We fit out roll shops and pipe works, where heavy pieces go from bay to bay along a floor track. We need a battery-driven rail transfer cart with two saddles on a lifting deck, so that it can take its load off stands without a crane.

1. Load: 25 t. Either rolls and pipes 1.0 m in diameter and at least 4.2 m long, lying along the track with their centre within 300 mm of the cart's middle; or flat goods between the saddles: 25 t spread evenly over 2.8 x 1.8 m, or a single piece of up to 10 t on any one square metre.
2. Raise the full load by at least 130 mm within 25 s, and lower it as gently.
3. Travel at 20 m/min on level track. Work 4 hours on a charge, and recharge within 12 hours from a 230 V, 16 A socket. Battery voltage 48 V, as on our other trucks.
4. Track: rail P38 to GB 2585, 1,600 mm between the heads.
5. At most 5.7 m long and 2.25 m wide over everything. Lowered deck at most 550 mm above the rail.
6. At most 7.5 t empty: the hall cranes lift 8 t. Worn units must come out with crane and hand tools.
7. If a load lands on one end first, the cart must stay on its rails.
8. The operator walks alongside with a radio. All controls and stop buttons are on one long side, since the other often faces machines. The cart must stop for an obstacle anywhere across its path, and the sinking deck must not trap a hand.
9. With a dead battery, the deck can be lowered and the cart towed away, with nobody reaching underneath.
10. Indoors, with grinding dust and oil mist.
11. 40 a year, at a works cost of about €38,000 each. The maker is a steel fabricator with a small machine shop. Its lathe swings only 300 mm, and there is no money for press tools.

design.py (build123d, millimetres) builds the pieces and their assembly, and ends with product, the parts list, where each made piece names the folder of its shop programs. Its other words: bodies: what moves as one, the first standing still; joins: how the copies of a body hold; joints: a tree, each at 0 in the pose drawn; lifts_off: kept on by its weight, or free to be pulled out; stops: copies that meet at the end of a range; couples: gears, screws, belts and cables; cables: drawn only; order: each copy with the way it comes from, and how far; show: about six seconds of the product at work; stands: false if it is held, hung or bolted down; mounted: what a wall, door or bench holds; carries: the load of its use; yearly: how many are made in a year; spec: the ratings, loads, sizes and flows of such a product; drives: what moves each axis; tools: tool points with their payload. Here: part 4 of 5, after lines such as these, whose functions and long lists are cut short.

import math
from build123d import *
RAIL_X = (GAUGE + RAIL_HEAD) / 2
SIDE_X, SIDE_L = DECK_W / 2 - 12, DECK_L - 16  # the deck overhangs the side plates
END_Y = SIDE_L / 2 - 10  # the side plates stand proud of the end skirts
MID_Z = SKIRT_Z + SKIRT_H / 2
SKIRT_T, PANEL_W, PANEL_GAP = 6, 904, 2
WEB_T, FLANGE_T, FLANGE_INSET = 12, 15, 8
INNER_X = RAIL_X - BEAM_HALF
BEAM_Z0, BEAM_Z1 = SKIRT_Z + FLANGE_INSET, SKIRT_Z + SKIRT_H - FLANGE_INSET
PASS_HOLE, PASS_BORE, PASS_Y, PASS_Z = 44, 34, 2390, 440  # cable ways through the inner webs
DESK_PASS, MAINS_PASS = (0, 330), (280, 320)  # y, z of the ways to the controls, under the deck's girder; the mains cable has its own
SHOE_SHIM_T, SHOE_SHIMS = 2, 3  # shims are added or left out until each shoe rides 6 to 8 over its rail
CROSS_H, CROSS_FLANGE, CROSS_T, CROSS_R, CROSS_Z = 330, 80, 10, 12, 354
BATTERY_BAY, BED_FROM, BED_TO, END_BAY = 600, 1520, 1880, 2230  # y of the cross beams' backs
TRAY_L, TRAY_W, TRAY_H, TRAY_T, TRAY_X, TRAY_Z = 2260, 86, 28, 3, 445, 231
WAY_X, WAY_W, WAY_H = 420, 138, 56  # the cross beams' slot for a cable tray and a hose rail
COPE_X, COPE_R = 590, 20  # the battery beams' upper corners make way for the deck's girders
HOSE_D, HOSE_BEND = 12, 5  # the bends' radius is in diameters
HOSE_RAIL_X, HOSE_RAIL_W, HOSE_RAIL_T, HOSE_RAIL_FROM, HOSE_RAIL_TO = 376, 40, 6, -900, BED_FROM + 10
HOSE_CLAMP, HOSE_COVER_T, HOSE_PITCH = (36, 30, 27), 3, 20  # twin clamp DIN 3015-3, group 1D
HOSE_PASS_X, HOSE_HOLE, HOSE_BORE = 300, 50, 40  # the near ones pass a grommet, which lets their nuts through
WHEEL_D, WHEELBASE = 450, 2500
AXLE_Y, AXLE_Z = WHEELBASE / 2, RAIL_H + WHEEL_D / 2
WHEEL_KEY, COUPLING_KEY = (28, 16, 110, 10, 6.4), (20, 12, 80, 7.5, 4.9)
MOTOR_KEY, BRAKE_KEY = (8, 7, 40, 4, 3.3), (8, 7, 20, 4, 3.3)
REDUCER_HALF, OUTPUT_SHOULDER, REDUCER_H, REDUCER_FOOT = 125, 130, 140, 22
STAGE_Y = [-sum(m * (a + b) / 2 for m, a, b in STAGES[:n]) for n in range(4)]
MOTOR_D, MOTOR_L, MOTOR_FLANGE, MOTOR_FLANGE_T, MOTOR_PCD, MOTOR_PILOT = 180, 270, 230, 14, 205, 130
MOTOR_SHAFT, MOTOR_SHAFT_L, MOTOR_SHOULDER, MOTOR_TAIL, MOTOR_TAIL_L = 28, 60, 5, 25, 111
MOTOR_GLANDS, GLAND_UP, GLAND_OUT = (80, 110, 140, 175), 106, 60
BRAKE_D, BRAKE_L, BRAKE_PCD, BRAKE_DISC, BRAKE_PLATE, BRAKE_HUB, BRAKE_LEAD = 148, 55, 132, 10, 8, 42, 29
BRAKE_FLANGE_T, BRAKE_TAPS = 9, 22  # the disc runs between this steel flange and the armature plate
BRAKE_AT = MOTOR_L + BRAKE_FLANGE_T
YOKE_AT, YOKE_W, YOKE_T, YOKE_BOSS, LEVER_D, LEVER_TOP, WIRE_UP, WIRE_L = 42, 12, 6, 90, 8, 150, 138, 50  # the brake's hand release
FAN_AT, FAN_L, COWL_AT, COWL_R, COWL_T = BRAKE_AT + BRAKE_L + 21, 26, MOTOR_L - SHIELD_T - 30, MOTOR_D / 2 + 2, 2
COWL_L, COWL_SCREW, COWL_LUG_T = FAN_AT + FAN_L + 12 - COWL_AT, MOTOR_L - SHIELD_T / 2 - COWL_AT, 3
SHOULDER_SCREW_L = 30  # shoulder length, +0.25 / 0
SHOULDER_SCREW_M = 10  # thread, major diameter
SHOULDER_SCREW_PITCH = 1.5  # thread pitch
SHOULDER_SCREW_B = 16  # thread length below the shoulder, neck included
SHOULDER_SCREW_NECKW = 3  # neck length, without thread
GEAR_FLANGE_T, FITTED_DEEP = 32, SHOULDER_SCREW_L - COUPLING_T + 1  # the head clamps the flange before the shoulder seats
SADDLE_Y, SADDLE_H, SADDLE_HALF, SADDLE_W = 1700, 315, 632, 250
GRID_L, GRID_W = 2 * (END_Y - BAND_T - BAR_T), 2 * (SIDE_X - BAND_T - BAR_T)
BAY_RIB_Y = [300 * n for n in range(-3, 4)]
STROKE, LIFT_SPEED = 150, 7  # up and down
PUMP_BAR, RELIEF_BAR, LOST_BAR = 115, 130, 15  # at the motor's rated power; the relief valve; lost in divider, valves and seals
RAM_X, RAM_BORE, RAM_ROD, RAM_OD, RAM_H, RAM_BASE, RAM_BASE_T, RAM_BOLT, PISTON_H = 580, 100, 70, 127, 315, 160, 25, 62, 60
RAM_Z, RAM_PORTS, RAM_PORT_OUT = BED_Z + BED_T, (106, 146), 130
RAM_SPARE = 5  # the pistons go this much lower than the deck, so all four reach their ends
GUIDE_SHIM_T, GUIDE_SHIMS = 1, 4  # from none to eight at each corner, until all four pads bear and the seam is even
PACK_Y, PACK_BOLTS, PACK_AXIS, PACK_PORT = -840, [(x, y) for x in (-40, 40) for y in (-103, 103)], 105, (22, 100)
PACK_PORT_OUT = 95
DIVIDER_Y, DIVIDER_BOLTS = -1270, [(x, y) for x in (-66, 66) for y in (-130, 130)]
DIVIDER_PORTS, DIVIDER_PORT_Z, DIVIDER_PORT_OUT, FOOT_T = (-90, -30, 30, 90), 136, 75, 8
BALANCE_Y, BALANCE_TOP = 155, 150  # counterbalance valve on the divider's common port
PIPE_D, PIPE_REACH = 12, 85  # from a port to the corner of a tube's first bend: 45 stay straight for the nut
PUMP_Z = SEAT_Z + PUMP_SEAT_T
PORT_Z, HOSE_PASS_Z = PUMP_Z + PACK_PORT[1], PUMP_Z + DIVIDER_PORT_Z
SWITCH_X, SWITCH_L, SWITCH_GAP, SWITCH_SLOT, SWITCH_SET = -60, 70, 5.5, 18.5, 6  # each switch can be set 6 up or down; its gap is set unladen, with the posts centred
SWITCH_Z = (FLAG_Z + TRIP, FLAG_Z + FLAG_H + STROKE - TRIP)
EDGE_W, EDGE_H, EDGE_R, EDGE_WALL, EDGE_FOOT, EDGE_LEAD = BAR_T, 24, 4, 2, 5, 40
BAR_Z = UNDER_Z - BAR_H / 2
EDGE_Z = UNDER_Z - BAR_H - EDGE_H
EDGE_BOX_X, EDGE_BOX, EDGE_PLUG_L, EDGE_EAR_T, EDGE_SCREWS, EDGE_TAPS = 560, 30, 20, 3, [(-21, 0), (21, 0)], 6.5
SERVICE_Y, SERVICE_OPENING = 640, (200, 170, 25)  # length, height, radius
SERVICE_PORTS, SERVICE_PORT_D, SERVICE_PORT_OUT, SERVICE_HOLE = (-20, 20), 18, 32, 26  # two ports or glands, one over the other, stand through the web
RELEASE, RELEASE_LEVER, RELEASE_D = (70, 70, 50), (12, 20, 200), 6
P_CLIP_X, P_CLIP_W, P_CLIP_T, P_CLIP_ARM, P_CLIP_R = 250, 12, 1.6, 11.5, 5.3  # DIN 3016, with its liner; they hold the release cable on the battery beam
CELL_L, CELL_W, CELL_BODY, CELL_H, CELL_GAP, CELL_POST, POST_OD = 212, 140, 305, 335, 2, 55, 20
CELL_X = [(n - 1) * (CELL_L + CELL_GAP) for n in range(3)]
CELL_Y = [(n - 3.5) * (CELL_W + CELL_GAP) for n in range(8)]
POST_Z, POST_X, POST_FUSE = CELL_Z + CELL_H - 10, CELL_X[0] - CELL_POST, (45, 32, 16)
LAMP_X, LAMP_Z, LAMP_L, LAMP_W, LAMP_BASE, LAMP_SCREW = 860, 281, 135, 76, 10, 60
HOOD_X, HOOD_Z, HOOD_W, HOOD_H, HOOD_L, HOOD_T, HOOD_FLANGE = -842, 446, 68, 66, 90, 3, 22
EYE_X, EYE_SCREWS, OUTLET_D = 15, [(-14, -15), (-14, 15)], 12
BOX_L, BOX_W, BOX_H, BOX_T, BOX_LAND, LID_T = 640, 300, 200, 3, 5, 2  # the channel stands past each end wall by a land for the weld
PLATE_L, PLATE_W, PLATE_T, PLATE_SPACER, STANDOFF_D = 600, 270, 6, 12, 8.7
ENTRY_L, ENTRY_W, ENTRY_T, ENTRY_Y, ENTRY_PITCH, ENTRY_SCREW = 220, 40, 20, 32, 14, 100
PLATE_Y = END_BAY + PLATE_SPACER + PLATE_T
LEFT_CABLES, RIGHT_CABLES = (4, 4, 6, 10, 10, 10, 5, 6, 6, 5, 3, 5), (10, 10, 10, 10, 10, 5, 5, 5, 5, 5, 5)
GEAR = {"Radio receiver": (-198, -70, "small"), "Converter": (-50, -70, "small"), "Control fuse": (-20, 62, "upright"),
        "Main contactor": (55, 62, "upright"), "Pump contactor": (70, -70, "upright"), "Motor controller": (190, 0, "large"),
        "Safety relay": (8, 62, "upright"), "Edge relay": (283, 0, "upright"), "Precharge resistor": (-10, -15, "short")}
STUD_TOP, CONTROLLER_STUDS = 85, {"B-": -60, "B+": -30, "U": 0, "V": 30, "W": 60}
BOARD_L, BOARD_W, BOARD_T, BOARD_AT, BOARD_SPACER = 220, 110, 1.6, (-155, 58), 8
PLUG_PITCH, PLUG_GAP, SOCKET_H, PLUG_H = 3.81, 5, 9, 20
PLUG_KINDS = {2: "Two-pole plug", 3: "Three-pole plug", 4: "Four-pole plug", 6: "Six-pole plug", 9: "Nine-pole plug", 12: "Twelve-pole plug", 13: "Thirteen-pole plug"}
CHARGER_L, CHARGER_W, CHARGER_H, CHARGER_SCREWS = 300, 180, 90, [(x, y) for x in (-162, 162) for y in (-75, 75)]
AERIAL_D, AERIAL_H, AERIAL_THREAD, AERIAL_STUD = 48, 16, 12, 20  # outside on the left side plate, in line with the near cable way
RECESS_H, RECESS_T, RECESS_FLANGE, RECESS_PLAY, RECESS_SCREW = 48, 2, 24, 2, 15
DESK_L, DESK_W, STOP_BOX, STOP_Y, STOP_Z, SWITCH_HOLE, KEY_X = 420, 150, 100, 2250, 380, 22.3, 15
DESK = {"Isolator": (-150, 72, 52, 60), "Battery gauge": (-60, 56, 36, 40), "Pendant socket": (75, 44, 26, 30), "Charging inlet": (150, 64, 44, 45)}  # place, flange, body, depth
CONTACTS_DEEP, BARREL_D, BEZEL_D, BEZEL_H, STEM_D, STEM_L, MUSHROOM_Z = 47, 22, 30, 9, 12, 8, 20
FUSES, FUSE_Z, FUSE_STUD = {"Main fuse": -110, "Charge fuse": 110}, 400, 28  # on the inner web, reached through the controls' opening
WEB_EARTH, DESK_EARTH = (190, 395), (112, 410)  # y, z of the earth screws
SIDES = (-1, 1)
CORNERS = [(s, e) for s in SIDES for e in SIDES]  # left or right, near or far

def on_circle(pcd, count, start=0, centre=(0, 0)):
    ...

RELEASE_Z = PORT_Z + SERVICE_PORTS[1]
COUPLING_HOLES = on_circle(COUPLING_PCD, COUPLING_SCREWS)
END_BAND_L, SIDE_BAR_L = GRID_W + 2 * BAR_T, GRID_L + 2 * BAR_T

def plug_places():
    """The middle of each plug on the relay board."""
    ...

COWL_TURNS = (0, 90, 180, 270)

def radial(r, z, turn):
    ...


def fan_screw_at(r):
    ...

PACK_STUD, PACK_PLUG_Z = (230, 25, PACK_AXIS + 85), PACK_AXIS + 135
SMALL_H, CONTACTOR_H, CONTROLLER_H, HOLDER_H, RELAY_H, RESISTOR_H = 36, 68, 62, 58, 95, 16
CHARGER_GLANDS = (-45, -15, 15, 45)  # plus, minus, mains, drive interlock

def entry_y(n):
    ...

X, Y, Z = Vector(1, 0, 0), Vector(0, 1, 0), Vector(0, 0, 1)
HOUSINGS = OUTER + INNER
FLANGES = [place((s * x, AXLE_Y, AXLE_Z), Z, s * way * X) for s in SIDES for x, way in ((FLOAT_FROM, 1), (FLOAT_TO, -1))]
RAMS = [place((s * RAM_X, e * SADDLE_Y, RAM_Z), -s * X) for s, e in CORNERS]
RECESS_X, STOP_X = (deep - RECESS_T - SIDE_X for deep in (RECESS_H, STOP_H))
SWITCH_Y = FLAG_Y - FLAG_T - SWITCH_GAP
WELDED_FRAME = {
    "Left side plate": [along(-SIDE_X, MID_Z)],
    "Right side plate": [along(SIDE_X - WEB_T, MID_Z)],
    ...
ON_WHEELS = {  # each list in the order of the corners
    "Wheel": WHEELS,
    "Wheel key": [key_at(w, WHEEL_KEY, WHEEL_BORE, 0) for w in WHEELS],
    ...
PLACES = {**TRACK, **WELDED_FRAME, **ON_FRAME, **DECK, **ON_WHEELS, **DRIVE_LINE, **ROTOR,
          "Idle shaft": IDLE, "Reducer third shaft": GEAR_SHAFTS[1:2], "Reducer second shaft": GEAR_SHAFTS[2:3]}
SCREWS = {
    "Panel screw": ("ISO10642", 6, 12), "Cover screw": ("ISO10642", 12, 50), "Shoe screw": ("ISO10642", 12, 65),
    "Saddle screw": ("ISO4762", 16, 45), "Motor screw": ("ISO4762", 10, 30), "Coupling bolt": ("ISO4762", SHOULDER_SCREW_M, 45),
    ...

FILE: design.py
# ---------------------------------------------------------------- cables and pipes

def run(d, finish, *corners, bend=3.2, on="frame"):
    """A cable or pipe on one body, straight from corner to corner, bent to a radius of so many diameters."""
    points = [Vector(*c) for c in corners]
    ways = [(b - a).normalized() for a, b in zip(points, points[1:])]
    through = [(points[0], ways[0])]
    for corner, before, after in zip(points[1:], ways, ways[1:]):
        back = bend * d * math.tan(math.radians(before.get_angle(after)) / 2)
        through += [(corner - before * back, before), (corner + after * back, after)]
    through.append((points[-1], ways[-1]))
    return {"d": d, "finish": finish, "through": [[on, [round(v, 2) for v in p], [round(v, 4) for v in way]] for p, way in through]}


RED, BLACK, ORANGE, GREY, EARTH, PIPE, HOSE = "red plastic", "black plastic", "orange plastic", "grey plastic", "green plastic", "zinc steel", "black rubber"
LEFT_LANES, RIGHT_LANES = (409, 415, 423, 433, 444, 455, 472, 479), (411, 422, 433, 444, 455, 463, 469, 475, 481)
CHARGER_LANES, RELEASE_LANE = (410, 444, 455), 464


def in_tray(x, y, d):
    return (x, y, TRAY_Z + TRAY_T + d / 2 + 0.5)


def on_plate(x, y, z):
    return (x, -PLATE_Y - z, CROSS_Z + y)


def on_gear(name, x, y, z):
    return on_plate(GEAR[name][0] + x, GEAR[name][1] + y, z)


def on_plug(name, x=0):
    u, v = plug_places()[name]
    return on_plate(BOARD_AT[0] + u + x, BOARD_AT[1] + v, BOARD_SPACER + BOARD_T + PLUG_H)


def stud(name, x=0, y=0):
    return on_gear(name, x, y, STUD_TOP)


def controller(pole):
    return stud("Motor controller", 20, CONTROLLER_STUDS[pole])


def box_wire(d, finish, a, b, out=PASS_Y + 18):
    return run(d, finish, a, (a[0], -out, a[2]), (b[0], -out, b[2]), b)


def from_box(s, n, finish, terminal, way):
    """From a terminal out through hole n of a cable entry. way(x, d) gives the rest, where x is its lane; if it has none, way is the list of the rest."""
    d, lanes = ((LEFT_CABLES, LEFT_LANES), (RIGHT_CABLES, RIGHT_LANES))[s > 0]
    z = CROSS_Z + ENTRY_Y + entry_y(n)
    start = [terminal, (terminal[0], -PASS_Y, terminal[2]), (s * (BOX_L / 2 - 25), -PASS_Y, z)]
    if n >= len(lanes):
        return run(d[n], finish, *start, (s * RAM_X, -PASS_Y, z), *way)
    x = s * lanes[n]
    return run(d[n], finish, *start, (x, -PASS_Y, z), in_tray(x, -PASS_Y, d[n]), *way(x, d[n]))


def rise(y, z, *then):
    """Along the tray to y, up to z, and on."""
    return lambda x, d: [in_tray(x, y, d), (x, y, z), *then]


def through_web(s, y, z):
    return [(s * (INNER_X - 40), y, z), (s * (INNER_X + 50), y, z)]


def to_outlet(s, e, x, z, dy, dz):
    """Through a web's grommet to the back of a lamp or sensor."""
    y = e * PASS_Y + dy
    return [*through_web(s, y, PASS_Z + dz), (x, y, z), (x, e * (END_Y - SKIRT_T - 4), z)]


def to_lamp(s, e):
    return to_outlet(s, e, s * LAMP_X, LAMP_Z, 7, -6)


def to_sensor(e):
    return to_outlet(e, e, -e * (HOOD_X + EYE_X), HOOD_Z, 0, 9)


def to_stop(e, dy=-7, dz=-6):
    back = STOP_X - RECESS_T + CONTACTS_DEEP
    return [*through_web(-1, e * PASS_Y + dy, PASS_Z + dz), (back + 60, e * STOP_Y, STOP_Z + dz), (back, e * STOP_Y, STOP_Z + dz)]


def behind_desk(name, y=0, z=0):
    x, deep = (KEY_X, CONTACTS_DEEP) if name == "Key switch" else (DESK[name][0], DESK[name][3])
    return (RECESS_X - RECESS_T + deep, x + y, MID_Z + z)


DESK_WAYS = dict(zip(("charge", "contactor", "battery", "panel"), on_circle(22, 4, 0, DESK_PASS)))  # y, z in the middle grommet
FUSE_LOOP = -INNER_X - WEB_T - STUD_TOP - 40


# Each cable to the controls has a loop inside the beam, so that they are wired, and drawn out by 250, with all connected.
def battery_lead():
    (y, z), end, x = DESK_WAYS["battery"], behind_desk("Isolator", 0, 12), FUSE_LOOP + 17
    return run(10, RED, (POST_X - POST_FUSE[0], CELL_Y[0], POST_Z), (-RAM_X + 20, CELL_Y[0], POST_Z), (-RAM_X + 20, y, z),
               (x, y, z), (x, -350, z - 50), (x, -350, end[2]), (x, *end[1:]), end)


def to_key_switch():
    y, z = DESK_WAYS["panel"]
    end, x = behind_desk("Key switch"), -RAIL_X - 11
    return rise(y, z, (x, y, z), (x, 300, z + 40), (x, 300, z - 40), (x, *end[1:]), end)


def to_inlet():
    (y, z), end, low = MAINS_PASS, behind_desk("Charging inlet"), BEAM_Z0 + 45
    return rise(y, z, (-RAIL_X + 90, y, z), (-RAIL_X + 90, -60, low), (-RAIL_X - 26, -60, low), (-RAIL_X - 26, end[1], low), (-RAIL_X - 26, *end[1:]), end)


def isolator_link():
    start, end, x, low = behind_desk("Isolator", 0, -12), fuse_stud("Main fuse", -1), FUSE_LOOP + 5, BEAM_Z0 + 40
    return run(10, RED, start, (x - 36, *start[1:]), (x - 36, -350, low + 70), (x, -350, low), (x, end[1], low), (x, *end[1:]), end)


def web_earth():
    start, end, x = behind_desk("Charging inlet", 8, 12), (-INNER_X - WEB_T - 3, *WEB_EARTH), -RAIL_X - 30
    return run(4, EARTH, start, (x, *start[1:]), (x, 370, start[2]), (x + 100, 370, end[2]), (x + 100, *end[1:]), end)


def fuse_stud(name, e):
    return (-INNER_X - WEB_T - STUD_TOP, FUSES[name] + e * FUSE_STUD, FUSE_Z)


def to_fuse(way, name):
    return [(FUSE_LOOP, *DESK_WAYS[way]), (FUSE_LOOP, *fuse_stud(name, 1)[1:]), fuse_stud(name, 1)]


def desk_wire(a, b, d=5, finish=GREY, out=-RAIL_X - 30):
    return run(d, finish, a, (out, *a[1:]), (out, *b[1:]), b)


def to_motor(n):
    y, z, x = 690 + 16 * n, AXLE_Z + GLAND_UP, REDUCER_HALF + MOTOR_GLANDS[n]
    return rise(y, z, (x, y, z), (x, AXLE_Y + STAGE_Y[3] - GLAND_OUT, z))


def to_brake(x, d):
    lead = REDUCER_HALF + BRAKE_AT + BRAKE_LEAD
    return [in_tray(x, 755, d), (lead, 755, AXLE_Z), (lead, AXLE_Y + STAGE_Y[3] - BRAKE_D / 2, AXLE_Z)]


def to_pump(e):
    x, y, z = PACK_STUD[0], PACK_Y + e * PACK_STUD[1], PUMP_Z + PACK_STUD[2]
    return rise(y, z + 40, (x, y, z + 40), (x, y, z))


def to_switch(n):
    y, z = SWITCH_Y - SWITCH_L, SWITCH_Z[n]
    return rise(y - 60 - 10 * n, z + 55, (SWITCH_X, y - 60 - 10 * n, z), (SWITCH_X, y, z))


def to_post(e, y):
    return rise(y, POST_Z, (POST_X - 40, y, POST_Z), (POST_X - POST_OD / 2, e * CELL_Y[-1], POST_Z))


def from_charger(n, d, finish, way):
    x, y, z = -CHARGER_LANES[n], END_BAY + CHARGER_H / 2, CROSS_Z + CHARGER_GLANDS[n]
    return run(d, finish, (-CHARGER_L / 2 - 20, y, z), (x, y, z), in_tray(x, y, d), *way(x, d))


def cell_links():
    links = []
    for row, y in enumerate(CELL_Y):
        links += [run(10, BLACK, (a + CELL_POST + POST_OD / 2, y, POST_Z), (b - CELL_POST - POST_OD / 2, y, POST_Z)) for a, b in zip(CELL_X, CELL_X[1:])]
        if row:
            x = POST_X * (-1) ** row
            links.append(run(10, BLACK, (x, CELL_Y[row - 1] + POST_OD / 2, POST_Z), (x, y - POST_OD / 2, POST_Z)))
    return links


def hose(*corners):
    """Each end runs straight for 45 or more, in its crimped fitting."""
    return run(HOSE_D, HOSE, *corners, bend=HOSE_BEND)


def ram_hose(s, e, n):
    """From the divider to a cylinder's lift (0) or return (1) port: through a grommet to a near one, along the rail to a far one."""
    y, port, side = DIVIDER_Y + e * DIVIDER_PORTS[2 + n], RAM_Z + RAM_PORTS[n], -SIDES[n]
    turn = s * (HOSE_PASS_X + side * (HOSE_D / 2 + 2))
    if e < 0:
        way = [(turn, y, HOSE_PASS_Z), (turn, -BED_FROM - 40, HOSE_PASS_Z)]
    else:
        x, z = s * (HOSE_RAIL_X + side * HOSE_PITCH / 2), TRAY_Z + HOSE_RAIL_T + HOSE_CLAMP[2] / 2
        way = [(x, y, HOSE_PASS_Z), (x, HOSE_RAIL_FROM - 60, z), (x, HOSE_RAIL_TO + 30, z)]
    return hose((s * DIVIDER_PORT_OUT, y, HOSE_PASS_Z), *way, (turn, e * SADDLE_Y, port), (s * (RAM_X - RAM_PORT_OUT), e * SADDLE_Y, port))


def main_pipe(s):
    """From the pack to the divider, in a bow that gives as its nuts are drawn up."""
    x, start, end, top = s * PACK_PORT[0], PACK_Y - PACK_PORT_OUT, DIVIDER_Y + BALANCE_Y, PUMP_Z + BALANCE_TOP
    return run(PIPE_D, PIPE, (x, start, PORT_Z), (x, start - PIPE_REACH, PORT_Z), (x, start - PIPE_REACH, top + PIPE_REACH), (x, end, top + PIPE_REACH), (x, end, top))


def service_port(e, n):
    return (SERVICE_PORT_OUT - INNER_X - WEB_T, e * SERVICE_Y, PORT_Z + SERVICE_PORTS[n])


def hand_pump_hose(n):
    """It lies inside the near battery beam's channel."""
    x, y, z = service_port(-1, n)
    return hose((x, y, z), (0, y, z), (0, PACK_Y + PACK_PORT_OUT, z))


def release_cables():
    """The bare wire from the brake's lever to the cowl's lug, the sheath from there to the handle, and the lead from the handle's switch to the far stop button."""
    x, y, z = REDUCER_HALF + BRAKE_AT + YOKE_AT, AXLE_Y + STAGE_Y[3], AXLE_Z + WIRE_UP
    lug, clipped_y, gland = x + WIRE_L + COWL_LUG_T, BATTERY_BAY + CROSS_T + P_CLIP_R, service_port(1, 0)
    return [run(2, PIPE, (x + LEVER_D / 2, y, z), (lug, y, z)),
            run(RELEASE_D, BLACK, (lug, y, z), (COPE_X, y, z), (COPE_X, clipped_y, RELEASE_Z), (-WAY_X, clipped_y, RELEASE_Z), (-COPE_X, SERVICE_Y, RELEASE_Z), service_port(1, 1), bend=10),
            run(5, GREY, gland, (-RELEASE_LANE, *gland[1:]), in_tray(-RELEASE_LANE, SERVICE_Y + 80, 5), *rise(PASS_Y, PASS_Z, *to_stop(1, 0, 0))(-RELEASE_LANE, 5))]

def edge_leads():
    """Links round three corners put the four edges in series; the right one ends in its 8k2 resistor. A coiled lead follows the lift."""
    x, y, z = GRID_W / 2, GRID_L / 2, EDGE_Z + EDGE_H / 2
    links = [run(3, BLACK, (s * x, e * (y - EDGE_LEAD), z), (s * (x - EDGE_LEAD), e * (y - EDGE_LEAD), z), (s * (x - EDGE_LEAD), e * y, z), on="deck") for s, e in CORNERS if s < 0 or e > 0]
    box_y, inside = EDGE_BOX / 2 - y, EDGE_LEAD - y
    links.append(run(3, BLACK, (x - EDGE_LEAD, -y, z), (x - EDGE_LEAD, inside, z), (x - EDGE_LEAD, box_y, BAR_Z), (EDGE_BOX_X + EDGE_BOX / 2, box_y, BAR_Z), on="deck"))
    lead = from_box(1, 10, BLACK, on_gear("Edge relay", 0, 30, RELAY_H), [(RAM_X, -PASS_Y - 30, PASS_Z - 20), (RAM_X, -PASS_Y - 30, CROSS_Z)])
    lead["through"].append(["deck", [EDGE_BOX_X, box_y, BAR_Z - EDGE_BOX / 2 - EDGE_PLUG_L], [0, 0, 1]])
    return links + [lead]


VALVE_Z = PUMP_Z + PACK_PLUG_Z
LOWER_FLOW = len(RAMS) * math.pi * (RAM_BORE**2 - RAM_ROD**2) / 4 * LIFT_SPEED * 60 / 1e6  # l/min into the rod sides

# 48 V, 160 A: 24 cells, post fuse, isolator, main fuse, main contactor; 25 mm2 cable (d 10). With the isolator off, both fuses in the beam are dead.
#   Precharge, 0.7 A at most: from the control fuse through 68 ohm to the controller's B+, so its capacitors are full 2 s after the isolator is closed.
#   Traction motor, 75 A, 150 A peak: controller U, V, W by the right tray; its Hall sensors to the controller's plug.
#   Speed: 0 to 5 V from the radio receiver to the controller. Without that signal, as on the pendant, or with the deck raised, the cart creeps.
#   The controller ramps at 0.2 m/s2, and sets the brake at standstill or on a fault; only an emergency stop drops it at speed.
#   Pump motor, 85 A: pump contactor and B- by the right tray. The gauge reads the isolator's load side.
# 230 V, 8 A: mains inlet to the charger, which has its own mains fuse; the inlet's earth goes to a screw on the frame and one on the recess.
#   Charger, 30 A: plus through the 40 A charge fuse to the isolator's load side, minus to the battery's end post.
# 24 V, 10 A: converter, fed from the main fuse through the control fuse, to the relay board; its minus is the battery's.
#   The board's fuses: 2 A for logic, sensors and the main contactor's coil, 5 A before the safety relay's 6 A contact, and behind that 2 A for the valves and 2 A for the lamps.
#   Stop, two channels: near and far stop button, the charger's and the brake release's interlocks, then the stop of the station that the key selects, to the safety relay.
#   Its force-guided contacts feed the main contactor's coil and, apart from that, every output.
#   It closes on the station's start key, through the contactor's mirror contact and the controller's ready contact, which says that the precharge is done.
#   Key at radio: the receiver has its supply and the pendant is cut off. Key at pendant: the receiver is dead, and the pendant's stop and keys are in circuit.
#   Brake, 1.7 A: from K6, on the controller's brake output. Obstacle sensors: in the coil lines of the travel relays K2 and K3.
#   Valve coils, 1.1 A: from the lift relays K4 and K5. The lift switches drop these through K1 and K7, 3 s late.
#   Pump contactor: from the up key through K4, or from the down key through K8, which lies beside the lowering valve. No one contact moves the deck.
#   Switching edges, 8k2: coiled lead to the edge relay, whose 4 A contacts lie in the line of the lowering valve and K8. K10 mutes them over the last 5 of the way down.
#   Suppressor diodes of 33 V let the coils drop at once: in the 70 ms that edge relay and valve take, the deck sinks 0.5. It can then be raised.
#   Four lamps with sounders, 0.15 A each: from contacts of K6 and K9, which switch no coil. Every motion runs only while its key is held.
# Oil, 13 l/min: the pack's valve, steel tube 12 x 1.5 with cutting rings, counterbalance valve, divider, hoses DN6 for 225 bar, pilot check valves, under the four pistons.
#   Lowering, the pack's flow regulator feeds 6.7 l/min to the rod sides, which open all four check valves; the counterbalance valve holds the load, so the divider meters under pressure.
#   At each end of the stroke the pump runs on, and the divider's phasing valves bring the last piston home.
#   Without power, the hand pump feeds the rod sides and lowers the deck. The release handle latches with the brake free, and the cart is towed by its eye on a rigid bar.
CABLES = [
    *cell_links(), battery_lead(), isolator_link(),
    desk_wire(fuse_stud("Main fuse", -1), fuse_stud("Charge fuse", -1), 7, RED, FUSE_LOOP - 16),
    from_box(-1, 0, GREY, on_plug("lower switch"), to_switch(0)),
    from_box(-1, 1, GREY, on_plug("upper switch"), to_switch(1)),
    from_box(-1, 2, GREY, on_plug("valves"), rise(PACK_Y, VALVE_Z + 30, (0, PACK_Y, VALVE_Z + 30), (0, PACK_Y, VALVE_Z))),
    from_box(-1, 3, RED, stud("Main contactor", -16), rise(*DESK_WAYS["contactor"], *to_fuse("contactor", "Main fuse"))),
    from_box(-1, 4, BLACK, controller("B-"), to_post(1, CELL_Y[-1] - 12)),
    from_box(-1, 5, GREY, on_plug("panel"), to_key_switch()),
    from_box(-1, 6, GREY, on_plug("far lamps", -5), rise(PASS_Y + 7, PASS_Z - 6, *to_lamp(-1, 1))),
    from_box(-1, 7, GREY, on_plug("far stop"), rise(PASS_Y - 7, PASS_Z - 6, *to_stop(1))),
    from_box(-1, 8, GREY, on_plug("near stop"), to_stop(-1)),
    from_box(-1, 9, GREY, on_plug("near lamps", -5), to_lamp(-1, -1)),
    from_box(-1, 10, BLACK, on_gear("Radio receiver", -40, -20, SMALL_H), [*through_web(-1, -PASS_Y, PASS_Z), (AERIAL_STUD - SIDE_X, -PASS_Y, PASS_Z)]),
    from_box(-1, 11, GREY, on_plug("near sensor"), to_sensor(-1)),
    from_box(1, 0, RED, stud("Pump contactor", 16), to_pump(-1)),
    from_box(1, 1, BLACK, controller("B-"), to_pump(1)),
    *[from_box(1, 2 + n, ORANGE, controller(pole), to_motor(n)) for n, pole in enumerate("UVW")],
    from_box(1, 5, GREY, on_gear("Motor controller", -40, 50, CONTROLLER_H), to_motor(3)),
    from_box(1, 6, GREY, on_plug("brake"), to_brake),
    from_box(1, 7, GREY, on_plug("far lamps", 5), rise(PASS_Y + 7, PASS_Z - 6, *to_lamp(1, 1))),
    from_box(1, 8, GREY, on_plug("far sensor"), rise(PASS_Y, PASS_Z + 9, *to_sensor(1))),
    from_box(1, 9, GREY, on_plug("near lamps", 5), to_lamp(1, -1)),
    box_wire(10, RED, stud("Main contactor", 16), controller("B+"), PASS_Y - 14),
    box_wire(10, RED, stud("Main contactor", 16), stud("Pump contactor", -16)),
    box_wire(4, RED, stud("Main contactor", -16), on_gear("Control fuse", 0, 30, HOLDER_H), PASS_Y - 30),
    box_wire(4, RED, on_gear("Control fuse", 0, -30, HOLDER_H), on_gear("Converter", 40, 6, SMALL_H), PASS_Y - 60),
    box_wire(4, BLACK, controller("B-"), on_gear("Converter", 40, -6, SMALL_H)),
    box_wire(5, GREY, on_gear("Converter", -40, 6, SMALL_H), on_plug("supply"), PASS_Y - 70),
    box_wire(8, GREY, on_gear("Radio receiver", 0, 0, SMALL_H), on_plug("radio"), PASS_Y - 60),
    box_wire(4, GREY, on_gear("Radio receiver", 30, 20, SMALL_H), on_gear("Motor controller", -40, -5, CONTROLLER_H), PASS_Y - 48),
    box_wire(3, RED, on_gear("Control fuse", 0, -22, HOLDER_H), on_gear("Precharge resistor", -18, 0, RESISTOR_H), PASS_Y - 72),
    box_wire(3, RED, on_gear("Precharge resistor", 18, 0, RESISTOR_H), controller("B+"), PASS_Y - 36),
    box_wire(4, GREY, on_gear("Motor controller", -40, 35, CONTROLLER_H), on_gear("Safety relay", 0, 12, RELAY_H), PASS_Y + 4),
    box_wire(5, GREY, on_plug("controller"), on_gear("Motor controller", -40, 20, CONTROLLER_H), PASS_Y - 30),
    box_wire(8, GREY, on_plug("safety"), on_gear("Safety relay", 0, -30, RELAY_H), PASS_Y - 16),
    box_wire(5, GREY, on_gear("Safety relay", 0, 30, RELAY_H), on_gear("Main contactor", 0, 28, CONTACTOR_H), PASS_Y - 24),
    box_wire(5, GREY, on_plug("edge"), on_gear("Edge relay", 0, -30, RELAY_H), PASS_Y + 32),
    box_wire(4, GREY, on_plug("pump coil"), on_gear("Pump contactor", 0, 28, CONTACTOR_H), PASS_Y - 46),
    desk_wire(behind_desk("Key switch", 0, 12), behind_desk("Battery gauge")),
    desk_wire(behind_desk("Key switch", 0, -12), behind_desk("Pendant socket"), 8),
    desk_wire(behind_desk("Isolator", 12, -12), behind_desk("Battery gauge", 0, -8), 4, RED),
    desk_wire(behind_desk("Charging inlet", -8, 12), (RECESS_X + 8, *DESK_EARTH), 4, EARTH),
    web_earth(),
    from_charger(0, 7, RED, rise(*DESK_WAYS["charge"], *to_fuse("charge", "Charge fuse"))),
    from_charger(1, 7, BLACK, to_post(1, CELL_Y[-1] + 12)),
    from_charger(2, 8, BLACK, to_inlet()),
    run(5, GREY, *[(x, END_BAY + CHARGER_H / 2, CROSS_Z + CHARGER_GLANDS[3]) for x in (-CHARGER_L / 2 - 20, -RAM_X + 40)], *to_stop(1, 0, 9)),
    *edge_leads(), *release_cables(),
    *[main_pipe(s) for s in SIDES], *[hand_pump_hose(n) for n in (0, 1)],
    *[ram_hose(s, e, n) for s, e in CORNERS for n in (0, 1)],
]


# ---------------------------------------------------------------- pieces, joins and the order of assembly

def names(piece, *numbers):
    return [f"{piece}-{n}" for n in numbers or range(1, len(PLACES[piece]) + 1)]


def every(*pieces):
    return [copy for piece in pieces for copy in names(piece)]


def made(material, finish, *pieces):
    return {p: {"folder": p.lower().replace(" ", "_"), "material": material, "finish": finish} for p in pieces}


def bought(name, material, finish, grams, threads=()):
    return {"bought": name, "material": material, "finish": finish, "grams": grams, **({"threads": list(threads)} if threads else {})}


def thread(d, pitch, a, b, male=False):
    return {"male": male, "d": d, "pitch": pitch, "from": list(a), "to": list(b)}


def key_piece(key):
    return {"bought": "parallel key DIN6885 A {} x {} x {}, steel C45".format(*key), "material": "steel C45", "finish": "bright steel"}


def join(how, first, second):
    """Copy to copy; where one list is longer, each run of its copies goes to one of the other."""
    count = max(len(first), len(second))
    return [[first[n * len(first) // count], second[n * len(second) // count], how] for n in range(count)]


def put(what, way=None, travel=0):
    return {"put": what, **({"from": list(way), "travel": travel} if way else {})}


def by_path(what, *moves):
    return {"put": what, "path": [[round(v, 3) for v in move] for move in moves]}


def axial(piece, travel, *numbers, way=1):
    """Steps that bring copies in along their own z."""
    steps = {}
    for copy in names(piece, *numbers):
        z = PLACES[piece][int(copy.rpartition("-")[2]) - 1].z_axis.direction * way
        steps.setdefault(tuple(round(v, 4) for v in z), []).append(copy)
    return [put(what, z, travel) for z, what in steps.items()]


def screwed(piece, *numbers):
    return axial(piece, SCREWS[piece][2] + 3, *numbers)


def group(name, *steps):
    return {"group": name, "steps": list(steps)}


def share(piece, n, parts):
    """The numbers of the nth of so many equal runs of a piece's copies."""
    count = len(PLACES[piece]) // parts
    return range(n * count + 1, (n + 1) * count + 1)


YELLOW, BLUE, GREY_PAINT, DRIVE_BLUE = "#eed311 paint", "#3b7cc6 paint", "light grey paint", "#2f6f9a paint"
STEEL, IRON = "mild steel S235", "ductile iron"
BEARING = "spherical roller bearing 22218 E, 90 x 160 x 40"
REDUCER = "three-stage helical gear reducer, 104:1, 3600 N m, two output ends"
TRACTION = "brushless traction motor 48 V 3 kW 1500 rpm with Hall sensors"
SPRING_BRAKE = "spring-applied brake 32 N m, 24 V 40 W, bore 25, with flange and hand release"
CYLINDER = f"hydraulic cylinder 100/70 x {STROKE + RAM_SPARE}, foot flange, vented pilot check valve, tilting cap with PTFE face, 160 bar"
SOUNDER = "flashing warning lamp with sounder, 24 V 3.6 W, 110 dB"
STOP_BUTTON = "rear-mounted emergency stop button 22 mm, screw-on mushroom head, latching, 2 NC, 10 A"
KEY_SELECTOR = "rear-mounted key switch 22 mm, three positions, radio-off-pendant, 4 NO, 10 A"
CONTACTOR = "DC contactor 200 A, coil 24 V 12 W with suppressor, mirror contact"
BARREL, BEZEL = (thread(BARREL_D, 1.5, (0, 0, 0), (0, 0, BEZEL_H), male) for male in (True, False))

PIECES = {
    **made(STEEL, YELLOW, *WELDED_FRAME, "End panel", "Rail shoe"),
    **made(STEEL, YELLOW, "Deck plate", "Side band", "End band", "Side bar", "End bar", "Stringer", "Deck rib", "Short rib", "Deck pad", "Switch flag"),
    **made("structural steel S355", YELLOW, "Girder", "Lift web"),
    **made("galvanised steel DX51D", "zinc steel", "Guide shim", "Shoe shim"),
    **made(STEEL, YELLOW, "Saddle base", "Saddle rib", "Saddle end", "Saddle strip", "Saddle face", "Saddle lug"),
    **made(STEEL, "black paint", "Battery tray", "Cell clamp"),
    **made("steel DC01", GREY_PAINT, "Control box", "Box end", "Box lid"),
    **made(STEEL, GREY_PAINT, "Box rim"),
    **made("foam", "black rubber", "Box gasket", "Clamp pad"),  # closed-cell EPDM sponge, self-adhesive
    **made("PP", "dark grey plastic", "Battery cover"),
    **made("steel DC01", YELLOW, "Shaft guard"),
    **made("steel DC01", BLUE, "Control recess", "Stop recess"),
    **made(STEEL, BLUE, "Sensor hood"),
    **made(STEEL, "zinc steel", "Mounting plate"),
    **made(IRON, YELLOW, "Bearing housing", "Outer cover", "Inner cover", "Drive cover", "Guide"),
    **made("alloy steel 42CrMo4", "steel", "Wheel", "Idle shaft", "Driven shaft"),
    **made("steel C45", "steel", "Wheel spacer"),
    **made("steel C45", "blackened steel", "Drive shaft"),
    **made("alloy steel 42CrMo4", "blackened steel", "Coupling flange"),
    **made("structural steel S355", "steel", "Guide post"),
    **made("stainless steel 304", "stainless steel", "Slide plate"),
    **made("FR4", "green", "Relay board"),
    **{name: {"bought": "{} M{}x{}".format(*size)} for name, size in SCREWS.items()},
    "Tray nut": {"bought": "ISO7040 M12"}, "Earth nut": {"bought": "ISO7040 M5"}, "Box nut": {"bought": "CLINCH M5"}, "Desk nut": {"bought": "CLINCH M4"},
    "Tray washer": {"bought": "ISO7089 M12"}, "Plate spacer": {"bought": f"STANDOFF M6x{PLATE_SPACER}"},
    "Coupling screw": bought("shoulder screw 12 x 30, M10, ISO 7379, 12.9", "alloy steel 12.9", "blackened steel", 49.1,
                             [thread(SHOULDER_SCREW_M, SHOULDER_SCREW_PITCH, (0, 0, -SHOULDER_SCREW_NECKW), (0, 0, -SHOULDER_SCREW_B), True)]),
    "Panel pin": bought("capacitor-discharge weld pin 8 x 25", STEEL, YELLOW, 10),
    "Service pin": bought("locking pin 20 x 250 with knob", "alloy steel 42CrMo4", "zinc steel", 840),
    "Rail": bought("railway rail P38, 8.3 m", "steel C45", "#6a6058 steel", 321000),
    "Bearing outer ring": bought(BEARING, "bearing steel 100Cr6", "bright steel", 1200),
    "Bearing inner ring": bought(BEARING, "bearing steel 100Cr6", "bright steel", 2200),
    "Circlip": bought("shaft circlip DIN 471 90 x 3, groove 86.5 x 3.15", "spring steel", "blackened steel", 45),
    "Housing seal": bought("rotary shaft seal 110 x 130 x 12, type A, nbr", "rubber NBR", "black rubber", 100),
    "Cover seal": bought("rotary shaft seal 80 x 100 x 10, type A, nbr", "rubber NBR", "black rubber", 62),
    "Grease nipple": bought("straight cone-head grease nipple, M6 x 1, 7 across flats", "zinc steel", "zinc steel", 2.5, [thread(6, 1, (0, 0, -5.5), (0, 0, 0), True)]),
    "Wheel key": key_piece(WHEEL_KEY), "Motor key": key_piece(MOTOR_KEY), "Brake key": key_piece(BRAKE_KEY),
    **{name: key_piece(COUPLING_KEY) for name in ("Stub key", "Output key", "Drive shaft key")},
    "Gear coupling": bought("crowned gear half coupling 4000 N m, bore 70, for fitted screws", "alloy steel 42CrMo4", "blackened steel", 7900,
                            [thread(SHOULDER_SCREW_M, SHOULDER_SCREW_PITCH, (x, y, FITTED_DEEP), (x, y, GEAR_FLANGE_T)) for x, y in COUPLING_HOLES]),
    "Reducer case": bought(REDUCER, "cast iron", DRIVE_BLUE, 84000, [thread(10, 1.5, (REDUCER_HALF, y, z), (REDUCER_HALF - 22, y, z)) for y, z in on_circle(MOTOR_PCD, 4, 45, (STAGE_Y[3], 0))]),
    **{f"Reducer {name}": bought(REDUCER, "case-hardening steel 16MnCr5", "steel", grams) for name, grams in (("output", 37000), ("third shaft", 13000), ("second shaft", 6000), ("input", 1300))},
    "Motor stator": bought(TRACTION, "aluminium A356", DRIVE_BLUE, 24000, [thread(6, 1, (x, y, MOTOR_L), (x, y, MOTOR_L - BRAKE_TAPS)) for x, y in on_circle(BRAKE_PCD, 3)]
                           + [thread(5, 0.8, *(radial(COWL_R - deep, COWL_AT + COWL_SCREW, a).position for deep in (0, 12))) for a in COWL_TURNS]),
    "Motor rotor": bought(TRACTION, "steel C45", "steel", 12000),
    "Motor fan": bought("cast motor fan wheel 160, bore 25, tapped M6", "aluminium A380", "aluminium", 250,
                        [thread(6, 1, *(fan_screw_at(d / 2).position for d in (BRAKE_HUB, MOTOR_TAIL)))]),
    "Fan cowl": bought("brake motor's fan cowl 188, with a stop for a release cable", "steel DC01", DRIVE_BLUE, 2000),
    "Brake body": bought(SPRING_BRAKE, STEEL, "zinc steel", 2828),
    "Brake plate": bought(SPRING_BRAKE, STEEL, "grey steel", 957),
    "Brake flange": bought(SPRING_BRAKE, STEEL, "grey steel", 1090),
    "Brake yoke": bought(SPRING_BRAKE, STEEL, "zinc steel", 160, [thread(LEVER_D, 1.25, (YOKE_BOSS, 0, YOKE_AT), (BRAKE_D / 2 + 1, 0, YOKE_AT))]),
    "Brake lever": bought(SPRING_BRAKE, STEEL, "zinc steel", 30, [thread(LEVER_D, 1.25, (0, 0, 0), (0, 0, -YOKE_W), True)]),
    "Release handle": bought("latching over-centre hand lever for a Bowden cable, with interlock switch 2 NC", "aluminium A380", "red paint", 900),
    "Cable clip": bought("rubber-lined P-clip DIN 3016, 6 x 12, for M5", "zinc steel", "zinc steel", 5),
    "Hose clamp": bought("twin pipe clamp DIN 3015-3, group 1D, 12 and 12, with cover plate", "PP", "green plastic", 40),
    "Hose grommet": bought("rubber grommet for a 50 mm hole, 50 x 40, 10 mm panel", "rubber", "black rubber", 17),
    "Brake disc": bought(SPRING_BRAKE, "steel hub, aluminium disc with linings", "black linings", 415),
    "Cylinder barrel": bought(CYLINDER, STEEL, "black paint", 21000),
    "Cylinder rod": bought(CYLINDER, "steel C45", "chrome", 11500),
    "Rod cap": bought(CYLINDER, "steel C45", "blackened steel", 800),
    "Guide bush": bought("bronze bush with graphite plugs 70 x 80 x 40", "phosphor bronze", "bronze", 380),
    "Hand pump": bought("hydraulic hand pump 8 cm3 a stroke, 100 bar, lever socket 21", STEEL, "red paint", 3000),
    "Power pack": bought(f"hydraulic power pack 48 V 3 kW, 13 l/min, relief {RELIEF_BAR} bar, 50 bar and a {LOWER_FLOW:.1f} l/min flow regulator when lowering, 7 l tank, "
                         "4/3 solenoid valve 24 V, hand pump ports", STEEL, "dark grey paint", 36000),
    "Flow divider": bought("gear flow divider, four sections, with phasing valves, counterbalance valve and return manifold, G3/8", "aluminium 6061-T6", "aluminium", 15000),
    "Lift switch": bought("inductive proximity switch M18, flush, 10 mm, three-wire PNP, 24 V 200 mA, NC", "brass C360", "nickel", 70, [thread(18, 1, (0, 0, 0), (0, 0, SWITCH_L), True)]),
    "Switch nut": bought("hex lock nut M18x1, 24 across flats", "brass C360", "nickel", 8, [thread(18, 1, (0, 0, 0), (0, 0, 4))]),
    "Cell": bought("sealed lead-acid traction cell 2 V 250 Ah, 212 x 140 x 335", "PP", "dark grey plastic", 18000),
    "Post fuse": bought("battery post fuse 250 A 58 V in its terminal clamp", "copper", "red plastic", 110),
    "Side edge": bought(f"self-adhesive hollow switching edge {EDGE_W} x {EDGE_H}, 8k2, {SIDE_BAR_L:g} long", "rubber EPDM", "black rubber", 1000),
    "End edge": bought(f"self-adhesive hollow switching edge {EDGE_W} x {EDGE_H}, 8k2, {GRID_W:g} long", "rubber EPDM", "black rubber", 390),
    "Edge box": bought("junction box with M12 plug, for switching edges", "PA6", "black plastic", 45),
    "Edge relay": bought("switching-edge safety relay 24 V, 8k2, two force-guided contacts 4 A, on its screw foot", "PA6 V0", "yellow plastic", 180),
    "Safety relay": bought("two-channel stop safety relay 24 V, monitored reset and feedback, three force-guided contacts 6 A, on its screw foot", "PA6 V0", "yellow plastic", 220),
    "Board spacer": bought("round spacer M3 x 8, bore 3.2, outside 6, nylon", "PA6", "white plastic", 0.2),
    **{kind: bought(f"pluggable terminal block with its board socket, {poles} poles, pitch 3.81, 8 A", "PA6 V0", "green plastic", 1.1 * poles) for poles, kind in PLUG_KINDS.items()},
    "Radio receiver": bought("industrial radio receiver 24 V, four commands, start key, 0 to 5 V speed output, two stop contacts", "ABS", "orange plastic", 350),
    "Aerial": bought("puck aerial 433 MHz on an M12 x 1 stud", "ABS", "black plastic", 45, [thread(AERIAL_THREAD, 1, (0, 0, -AERIAL_STUD), (0, 0, 0), True)]),
    "Aerial nut": bought("hex lock nut M12x1, 17 across flats", "brass C360", "nickel", 5, [thread(AERIAL_THREAD, 1, (0, 0, 0), (0, 0, 4))]),
    "Converter": bought("DC converter 48 V to 24 V, 10 A, common minus", "aluminium A380", "aluminium", 550),
    "Main fuse": bought("ANL fuse 160 A 80 V in its holder", "PA6-GF30 V0", "black plastic", 220),
    "Charge fuse": bought("ANL fuse 40 A 80 V in its holder", "PA6-GF30 V0", "black plastic", 220),
    "Control fuse": bought("cartridge fuse 10 x 38, 10 A DC, in its holder", "PA6-GF30 V0", "white plastic", 70),
    "Main contactor": bought(CONTACTOR, "PA6-GF30 V0", "black plastic", 700),
    "Pump contactor": bought(CONTACTOR, "PA6-GF30 V0", "black plastic", 700),
    "Motor controller": bought("brushless motor controller 48 V, 100 A, 250 A peak, with ramps, creep input, brake output and ready contact", "aluminium A380", "black paint", 2000),
    "Precharge resistor": bought("aluminium-clad wirewound resistor 68 ohm, rated 50 W", "aluminium 6063-T6", "aluminium", 45),
    "Charger": bought("battery charger 230 V to 48 V 30 A, with mains fuse and drive interlock contact", "aluminium 6063-T6", "aluminium", 5500),
    "Left cable entry": bought("cable entry frame with 12 strain-relief grommets", "PA6", "black plastic", 190),
    "Right cable entry": bought("cable entry frame with 11 strain-relief grommets", "PA6", "black plastic", 190),
    "Grommet": bought("rubber grommet for a 44 mm hole, 44 x 34, 12 mm panel", "rubber", "black rubber", 17),
    "Isolator": bought("battery isolator switch 48 V 250 A", "PA6-GF30 V0", "red plastic", 330),
    "Battery gauge": bought("battery gauge 48 V, with fused lead", "ABS", "black plastic", 70),
    "Pendant socket": bought("circular panel socket, 12 poles, for a pendant with four keys, start key and two-channel stop", "zinc", "nickel", 60),
    "Charging inlet": bought("mains panel inlet 230 V 16 A with lid", "PA6 V0", "blue plastic", 130),
    "Key switch": bought(KEY_SELECTOR, "PA6", "grey plastic", 60, [BARREL]),
    "Key switch nut": bought(KEY_SELECTOR, "zinc", "chrome", 18, [BEZEL]),
    "Stop button": bought(STOP_BUTTON, "PA6", "grey plastic", 42, [BARREL, thread(STEM_D, 1, (0, 0, MUSHROOM_Z), (0, 0, MUSHROOM_Z + STEM_L), True)]),
    "Stop button nut": bought(STOP_BUTTON, "zinc", "chrome", 18, [BEZEL]),
    "Stop button head": bought(STOP_BUTTON, "PA6", "red plastic", 14, [thread(STEM_D, 1, (0, 0, 0), (0, 0, STEM_L))]),
    "Lamp base": bought(SOUNDER, "ABS", "white plastic", 70),
    "Lamp lens": bought(SOUNDER, "PC", "#c4161c plastic", 60),
    "Obstacle sensor": bought("photoelectric obstacle sensor 24 V, 3 m, relay output, on its bracket", "ABS", "black plastic", 160),
}
for painted in ("Saddle screw", "Cover screw", "Panel screw"):
    PIECES[painted]["finish"] = YELLOW
PIECES["Hood screw"]["finish"] = BLUE

SIDE_PLATES, CROSS_BEAMS = every("Left side plate", "Right side plate"), every("Battery beam", "Cross beam", "Switch beam", "Box beam", "Charger beam")
SHAFTS = ["Idle shaft-1", "Driven shaft-1", "Idle shaft-2", "Driven shaft-2"]
SKIRTS = ["Sensor skirt-1", "Lamp skirt-2", "Lamp skirt-1", "Sensor skirt-2"]
COUPLED = ["Reducer output-1", "Driven shaft-1", "Reducer output-1", "Driven shaft-2"]
BEAM_PLATES = [SIDE_PLATES, names("Inner web"), names("Bottom flange"), names("Top flange")]

# All welds are MAG fillets, 6 on the beams, deck and saddles and 4 on skirts, floors and trays, 3 on the control box; the deck plate is stitched.
# On the lift webs, the fillets round the girders' ends and along the pads are 14, laid in three runs
# The seat rings are welded all round, and then line-bored. The top flanges bear on their ribs unwelded. Every lap of the deck's grid is welded in its corners.
# The deck is welded on a bed that bows it the other way, and is flame-straightened to 2 over its length.
JOINS = [
    *[j for flange in BEAM_PLATES[2:] for plate in BEAM_PLATES[:2] for j in join("weld", flange, plate)],
    *[j for rib in ("Beam rib", "Lifting rib") for plate in BEAM_PLATES[:3] for j in join("weld", names(rib), plate)],
    *join("weld", names("Seat ring"), SIDE_PLATES + names("Inner web")),
    *[j for inner in names("Inner web") for j in join("weld", CROSS_BEAMS, [inner])],
    *join("weld", names("Cylinder bed"), names("Inner web")),
    *join("weld", names("Cylinder bed"), names("Cross beam", 1, 2, 1, 2)),
    *join("weld", names("Cylinder bed"), ["Switch beam-1", "Cross beam-3"] * 2),
    *join("weld", names("Bed gusset"), names("Cylinder bed")), *join("weld", names("Bed gusset"), names("Inner web")),
    *join("weld", names("Guard floor"), names("Inner web")), *join("weld", names("Guard floor"), ["Reducer seat-1"]),
    *join("weld", every("Pump seat", "Reducer seat"), names("Battery beam")),
    *join("weld", every("Pump seat", "Reducer seat"), names("Cross beam", 1, 2)),
    *join("weld", names("Cable tray"), every("Box beam", "Charger beam")), *join("weld", names("Cable tray"), names("Battery beam")),
    *[j for beam in (*names("Battery beam"), "Cross beam-2") for j in join("weld", names("Hose rail"), [beam])],
    *[j for plate in BEAM_PLATES[:2] for j in join("weld", SKIRTS, plate)],
    *join("weld", names("Panel strip"), ["Sensor skirt-1", "Lamp skirt-1", "Sensor skirt-2", "Lamp skirt-2"]),
    *join("weld", names("Panel pin"), names("End panel")), *join("weld", every("Pin rack", "Tow eye"), ["Charger beam-1"]),
    *join("weld", every("Box end", "Box rim"), ["Control box-1"]), *join("weld", names("Box end"), ["Box rim-1"]),
    *join("weld", every("Side band", "End band", "Side bar", "End bar", "Girder", "Stringer", "Deck rib", "Short rib", "Lift web", "Deck pad"), ["Deck plate-1"]),
    *[j for side in names("Side band") for j in join("weld", names("End band"), [side])],
    *[j for side in names("Side bar") for j in join("weld", every("End bar", "Deck rib", "Lift web"), [side])],
    *[j for bar in names("Stringer") for j in join("weld", every("End bar", "Lift web", "Deck rib", "Short rib"), [bar])],
    *[j for girder in names("Girder") for j in join("weld", names("Deck rib")[:len(BAY_RIB_Y)] + names("Short rib") + names("Lift web", 2, 3), [girder])],
    *join("weld", names("Deck pad"), names("Lift web", 1, 3, 1, 3)), *join("weld", names("Deck pad"), names("Lift web", 2, 4, 2, 4)),
    ["Switch flag-1", "Lift web-1", "weld"], *join("weld", names("Guide post"), names("Deck pad")),
    *[j for piece in ("Saddle rib", "Saddle end", "Saddle face") for plate in ("Saddle base", "Saddle strip") for j in join("weld", names(piece), names(plate))],
    *join("weld", names("Saddle lug"), names("Saddle end")),
    *join("press", names("Wheel"), SHAFTS), *join("press", names("Wheel key"), SHAFTS),
    *join("press", names("Bearing inner ring"), SHAFTS * 2), *join("snap", names("Circlip"), SHAFTS * 2),
    # Seals and bushes are sold oversize for an H8 or H7 bore; they are drawn at their nominal size
    *join("press", names("Housing seal"), names("Bearing housing")), *join("press", names("Cover seal"), names("Drive cover")),
    *join("press", names("Gear coupling"), COUPLED), *join("press", names("Coupling flange"), names("Drive shaft")),
    *join("press", names("Stub key"), names("Driven shaft")), *join("press", names("Output key"), ["Reducer output-1"]),
    *join("press", names("Drive shaft key"), names("Drive shaft")),
    *join("press", every("Motor key", "Brake key"), ["Motor rotor-1"]),
    *join("press", names("Box nut"), names("Box end")), *join("press", names("Plate spacer"), ["Control box-1"]), *join("press", names("Desk nut"), ["Control recess-1"]),
    *join("press", names("Guide bush"), names("Guide")),
    *join("snap", names("Grommet"), names("Inner web", 1, 1, 1, 1, 2, 2)), *join("snap", names("Hose grommet"), ["Cross beam-1"]),
    *join("solder", every(*PLUG_KINDS.values()), ["Relay board-1"]),  # only the socket is soldered, and its plug pulls off
    *join("rests", names("Cell"), ["Battery tray-1"]),  # the padded bars press them down
    ["Post fuse-1", "Cell-1", "clamp"], ["Box gasket-1", "Box rim-1", "glue"], *join("glue", names("Clamp pad"), names("Cell clamp")),
    *join("glue", every("Side edge", "End edge"), every("Side bar", "End bar")),
    *join("glue", names("Slide plate"), names("Deck pad")),
    *join("rests", names("Slide plate"), names("Rod cap")),  # so the cylinders can't pull the deck down, and a crane lifts it off by the saddles' lugs
    *[j for rack in names("Pin rack") for j in join("rests", names("Service pin"), [rack])],
]


def shims(piece, layers, way):
    """One layer at a time, at all four corners."""
    return [put(names(piece, *share(piece, n, len(layers))), way, 20) for n in layers]


def beam_steps(n):
    s, side = SIDES[n], ("left", "right")[n]
    return [
        group(f"{side} side plate", put([SIDE_PLATES[n]]), put(names("Seat ring", 2 * n + 1, 2 * n + 2), -s * X, 40)),
        group(f"{side} inner web", put(names("Inner web", n + 1)), put(names("Seat ring", 2 * n + 5, 2 * n + 6), s * X, 40)),
        group(f"{side} beam", put(names("Bottom flange", n + 1)),
              put(names("Beam rib", *share("Beam rib", n, 2)) + names("Lifting rib", *share("Lifting rib", n, 2)), Z, 50),
              put([f"@{side} side plate"], s * X, 60), put([f"@{side} inner web"], -s * X, 60), put(names("Top flange", n + 1), Z, 50)),
    ]


def wheel_steps(n):
    """Aside: shaft with its key, outer housing with its seal. Then, on the frame: wheel, inner housing, shaft, inner seal, outer housing, bearings, covers."""
    (s, e), k = CORNERS[n], n + 1
    sides = ((k, s * X, f"Outer cover-{k}"), (k + 4, -s * X, f"@drive cover {k // 2}" if e > 0 else f"Inner cover-{n // 2 + 1}"))
    aside = [group(f"shaft {k}", put([SHAFTS[n]]), put(names("Wheel key", k), Z, 20)),
             group(f"housing {k}", put(names("Bearing housing", k)), put(names("Housing seal", k), s * X, 90))]
    # A hollow jack draws the shaft in by an M24 bar. It stands on a sleeve of 117, which passes through the inner housing and bears on the hub,
    # so the 250 kN go from hub to shaft and load nothing else. From the outer end, the same tool draws a shaft out.
    steps = [put(names("Wheel", k), Z, 450), put(names("Bearing housing", k + 4), -s * X, 90), put([f"@shaft {k}"], s * X, 480),
             put(names("Wheel spacer", k), -s * X, 230), put(names("Housing seal", k + 4), -s * X, 220), put([f"@housing {k}"], s * X, 100)]
    for h, way, lid in sides:
        steps += [put([f"Bearing outer ring-{h}", f"Bearing inner ring-{h}"], way, 190), put(names("Circlip", h), way, 150), put([lid], way, 150),
                  *axial("Cover screw", 170, *share("Cover screw", h - 1, len(HOUSINGS)))]
    if e > 0:
        aside.append(group(f"drive cover {k // 2}", put(names("Drive cover", k // 2)), put(names("Cover seal", k // 2), s * X, 30)))
        steps += [put(names("Stub key", k // 2), Z, 20), put(names("Gear coupling", k), -s * X, 110)]
    return aside, steps


def coupling_steps(n):
    """The screws of a flange come down on both sides of the shaft, the two fitted ones first."""
    out, aside = FLANGES[n].z_axis.direction * (SHOULDER_SCREW_L + SHOULDER_SCREW_B + 3), 100 * FLANGES[n].y_axis.direction
    return [by_path(names(piece, *share(piece, 2 * n + half, 2 * len(FLANGES))), out, way * aside, 300 * Z)
            for piece in ("Coupling screw", "Coupling bolt") for half, way in enumerate((1, -1))]


def saddle_steps(n):
    part = lambda piece: names(piece, *share(piece, n, 2))
    return group(f"saddle {n + 1}", put(part("Saddle base")), put(part("Saddle rib"), Z, 50), put(part("Saddle end"), Z, 320), put(part("Saddle strip"), Z, 300),
                 *axial("Saddle face", 40, *share("Saddle face", n, 2)), *[put([lug], s * X, 100) for lug, s in zip(part("Saddle lug"), (1, -1))])


def switch_steps(name, k):
    return [put(names(name, k), X, 50), put(names(f"{name} nut", k), -X, 60)]


# Service: the control box lies behind the near end panel; charger, tow eye and service pins behind the far one; the fuses behind the controls.
# The wheels are greased with the empty deck let down on the four service pins, which are pushed in from outside.
# Cells, drive and hydraulics are changed from above: pull the edge box's plug, and lift the deck off by the saddles' lugs.
ORDER = [
    *beam_steps(0), *beam_steps(1),
    *[step for n in range(4) for step in wheel_steps(n)[0]],
    *[group(f"guide {k}", put(names("Guide", k)), *axial("Guide bush", 60, k)) for k in (1, 2, 3, 4)],
    *[group(f"floating shaft {k}", put(names("Drive shaft", k)), put(names("Drive shaft key", 2 * k - 1, 2 * k), Z, 20),
            *axial("Coupling flange", 100, 2 * k - 1, 2 * k, way=-1)) for k in (1, 2)],
    group("motor", put(every("Motor stator", "Motor rotor")), put(["Brake flange-1"], X, 120), put(every("Motor key", "Brake key"), Z, 10),
          put(every("Brake disc", "Brake plate", "Brake body", "Brake yoke"), X, 110), *screwed("Brake screw"), put(["Motor fan-1"], X, 35), *axial("Fan screw", 80),
          put(["Fan cowl-1"], X, 185), *screwed("Cowl screw"), *axial("Brake lever", 20)),
    group("drive", put(every("Reducer case", "Reducer output", "Reducer third shaft", "Reducer second shaft", "Reducer input")), put(names("Output key"), Z, 20),
          *axial("Gear coupling", 110, 1, 3, way=-1), put(["@motor"], X, 70), *axial("Motor screw", 400)),
    group("chassis", put(["@left beam"]), put(CROSS_BEAMS, X, 50), put(every("Pump seat", "Reducer seat"), X, 950), put(names("Guard floor"), Z, 330),
          put(names("Cylinder bed"), Z, 330), put(names("Bed gusset"), Z, 300), put(every("Pin rack", "Tow eye"), Y, 30),
          put(names("Cable tray", 1, 2), -Y, TRAY_L), put(names("Cable tray", 3, 4), Y, TRAY_L), put(names("Hose rail"), Y, TRAY_L - HOSE_RAIL_FROM),
          put(["@right beam"], X, 50), *axial("Lamp skirt", 30), *axial("Sensor skirt", 30), put(names("Panel strip"), Z, 350),
          *shims("Shoe shim", range(SHOE_SHIMS - 1, -1, -1), -Z), put(names("Rail shoe"), -Z, 20), *screwed("Shoe screw"),
          # The hoses and the release cable are laid before the drive goes in.
          *axial("Hose grommet", 25), *axial("Hose clamp", 50), *screwed("Hose clamp bolt"), *axial("Cable clip", 100), *axial("Clip screw", 100),
          *[step for n in range(4) for step in wheel_steps(n)[1]], *axial("Grease nipple", 12),
          put(["@drive"], Z, 320), *axial("Reducer bolt", 340), put(["@floating shaft 1", "@floating shaft 2"], Z, 260),
          *[step for n in range(len(FLANGES)) for step in coupling_steps(n)], put(names("Shaft guard"), Z, 330), *axial("Guard screw", 330)),
    group("board", put(["Relay board-1"]), put(every(*PLUG_KINDS.values()), -Y, 10)),
    group("electrics", put(["Mounting plate-1"]), put(every(*GEAR), -Y, 20), *screwed("Gear screw"), put(names("Board spacer"), -Y, 20), put(["@board"], -Y, 20), *screwed("Board screw")),

    group("box", put(["Control box-1"]), put(names("Box end"), -Y, 200), put(["Box rim-1"], -Y, 20), put(["Box gasket-1"], -Y, 20),
          *axial("Box nut", 10), *axial("Plate spacer", 20, way=-1),
          *axial("Left cable entry", 20), *axial("Right cable entry", 20), *screwed("Entry screw")),
    group("controls", put(["Control recess-1"]), *axial("Desk nut", 10), *screwed("Earth screw", 2), *axial("Earth nut", 20),
          put(every(*DESK), -X, 70), *screwed("Desk screw"), *switch_steps("Key switch", 1)),
    *[group(f"stop {k}", put(names("Stop recess", k)), *switch_steps("Stop button", k), put(names("Stop button head", k), -X, 40)) for k in (1, 2)],
    group("deck", put(["Deck plate-1"]), put(names("Stringer"), -Z, 50), put(names("Lift web"), -Z, 100), put(names("Deck pad"), -Z, 200), put(["Switch flag-1"], -Y, 30),
          *[put(names(piece), -Z, 250) for piece in ("Deck rib", "Short rib", "Girder", "End bar", "Side bar", "End band", "Side band")], put(names("Guide post"), -Z, 30),
          put(every("Slide plate", "Side edge"), -Z, 30), put(names("End edge"), -Z, 30), *axial("Edge box", 20), *screwed("Edge screw")),
    *[group(f"end panel {k}", put(names("End panel", k)), *axial("Panel pin", 10, 2 * k - 1, 2 * k, way=-1)) for k in (1, 2)],
    *[group(f"clamp {k}", put(names("Cell clamp", k)), put(names("Clamp pad", k), -Z, 10)) for k in (1, 2)],
    saddle_steps(0), saddle_steps(1),
    put(names("Rail")), put(["@chassis"], Z, 200),
    *[put([f"Cylinder barrel-{k}", f"Cylinder rod-{k}", f"Rod cap-{k}"], Z, 320) for k in (1, 2, 3, 4)], *screwed("Cylinder bolt"),
    # The guides' threads are drilled, and the guides set and tightened, to a template taken from the deck's posts; their shims are chosen with the deck tried on.
    *shims("Guide shim", range(GUIDE_SHIMS), Z), put([f"@guide {k}" for k in (1, 2, 3, 4)], Z, 90), *screwed("Guide bolt"),
    put(every("Power pack", "Flow divider"), Z, 330), *axial("Foot bolt", 340),
    *axial("Lift switch", 120), *axial("Switch nut", 90),
    put(["Battery tray-1"], Z, 350), put(names("Cell"), Z, 350), put(["Post fuse-1"], Z, 30), put(["@clamp 1", "@clamp 2"], Z, 50),
    put(names("Tray washer"), Z, 10), *screwed("Tray bolt"),
    *[by_path(names("Tray nut", k, k + 2), -25 * Z, 45 * e * Y, 100 * Z) for k, e in enumerate(SIDES, 1)],
    put(["Battery cover-1"], Z, 30), *screwed("Battery cover screw"),
    put(["@box"], Z, 330), *axial("Box screw", 260), put(["@electrics"], -Y, 300), *screwed("Plate screw"), put(["Box lid-1"], -Y, 80), *screwed("Lid screw"),
    put(["Charger-1"], Y, 300), *screwed("Charger screw"), *axial("Grommet", 25),
    put(every("Hand pump", "Release handle"), -X, 350), *axial("Hand pump bolt", 320), *axial("Release screw", 320), put(names("Service pin"), Z, 40),
    *axial("Aerial", 30), by_path(["Aerial nut-1"], 20 * X, (0, PASS_Y - STOP_Y, STOP_Z - PASS_Z), -80 * X),
    put(every(*FUSES), -X, 320), *axial("Fuse screw", 320), *axial("Earth screw", 320, 1),
    put(["@controls", "@stop 1", "@stop 2"], -X, 120), *screwed("Recess screw"),
    *[put([f"Lamp base-{k}", f"Lamp lens-{k}"], (-Y, Y)[k > 2], 30) for k in (1, 2, 3, 4)], *screwed("Lamp screw"),
    *axial("Obstacle sensor", 30), *screwed("Sensor screw"), *axial("Sensor hood", 100), *screwed("Hood screw"),
    put(["@deck"], Z, 400), put(["@saddle 1", "@saddle 2"], Z, 50), *screwed("Saddle screw"),
    put(["@end panel 1"], -Y, 40), put(["@end panel 2"], Y, 40), *screwed("Panel screw"),
]


def on_wheel(k):
    return [copy for piece in ON_WHEELS for copy in names(piece, *range(k, len(PLACES[piece]) + 1, 4))]


def hinge(name, y):
    return {"name": name, "type": "hinge", "on": "frame", "moves": name, "at": [0, y, AXLE_Z], "axis": [1, 0, 0]}


def rolling(follows, wheel, rail):
    return {"follows": follows, "drive": "travel", "ratio": -math.degrees(2 / WHEEL_D), "between": [wheel, rail], "friction": True}
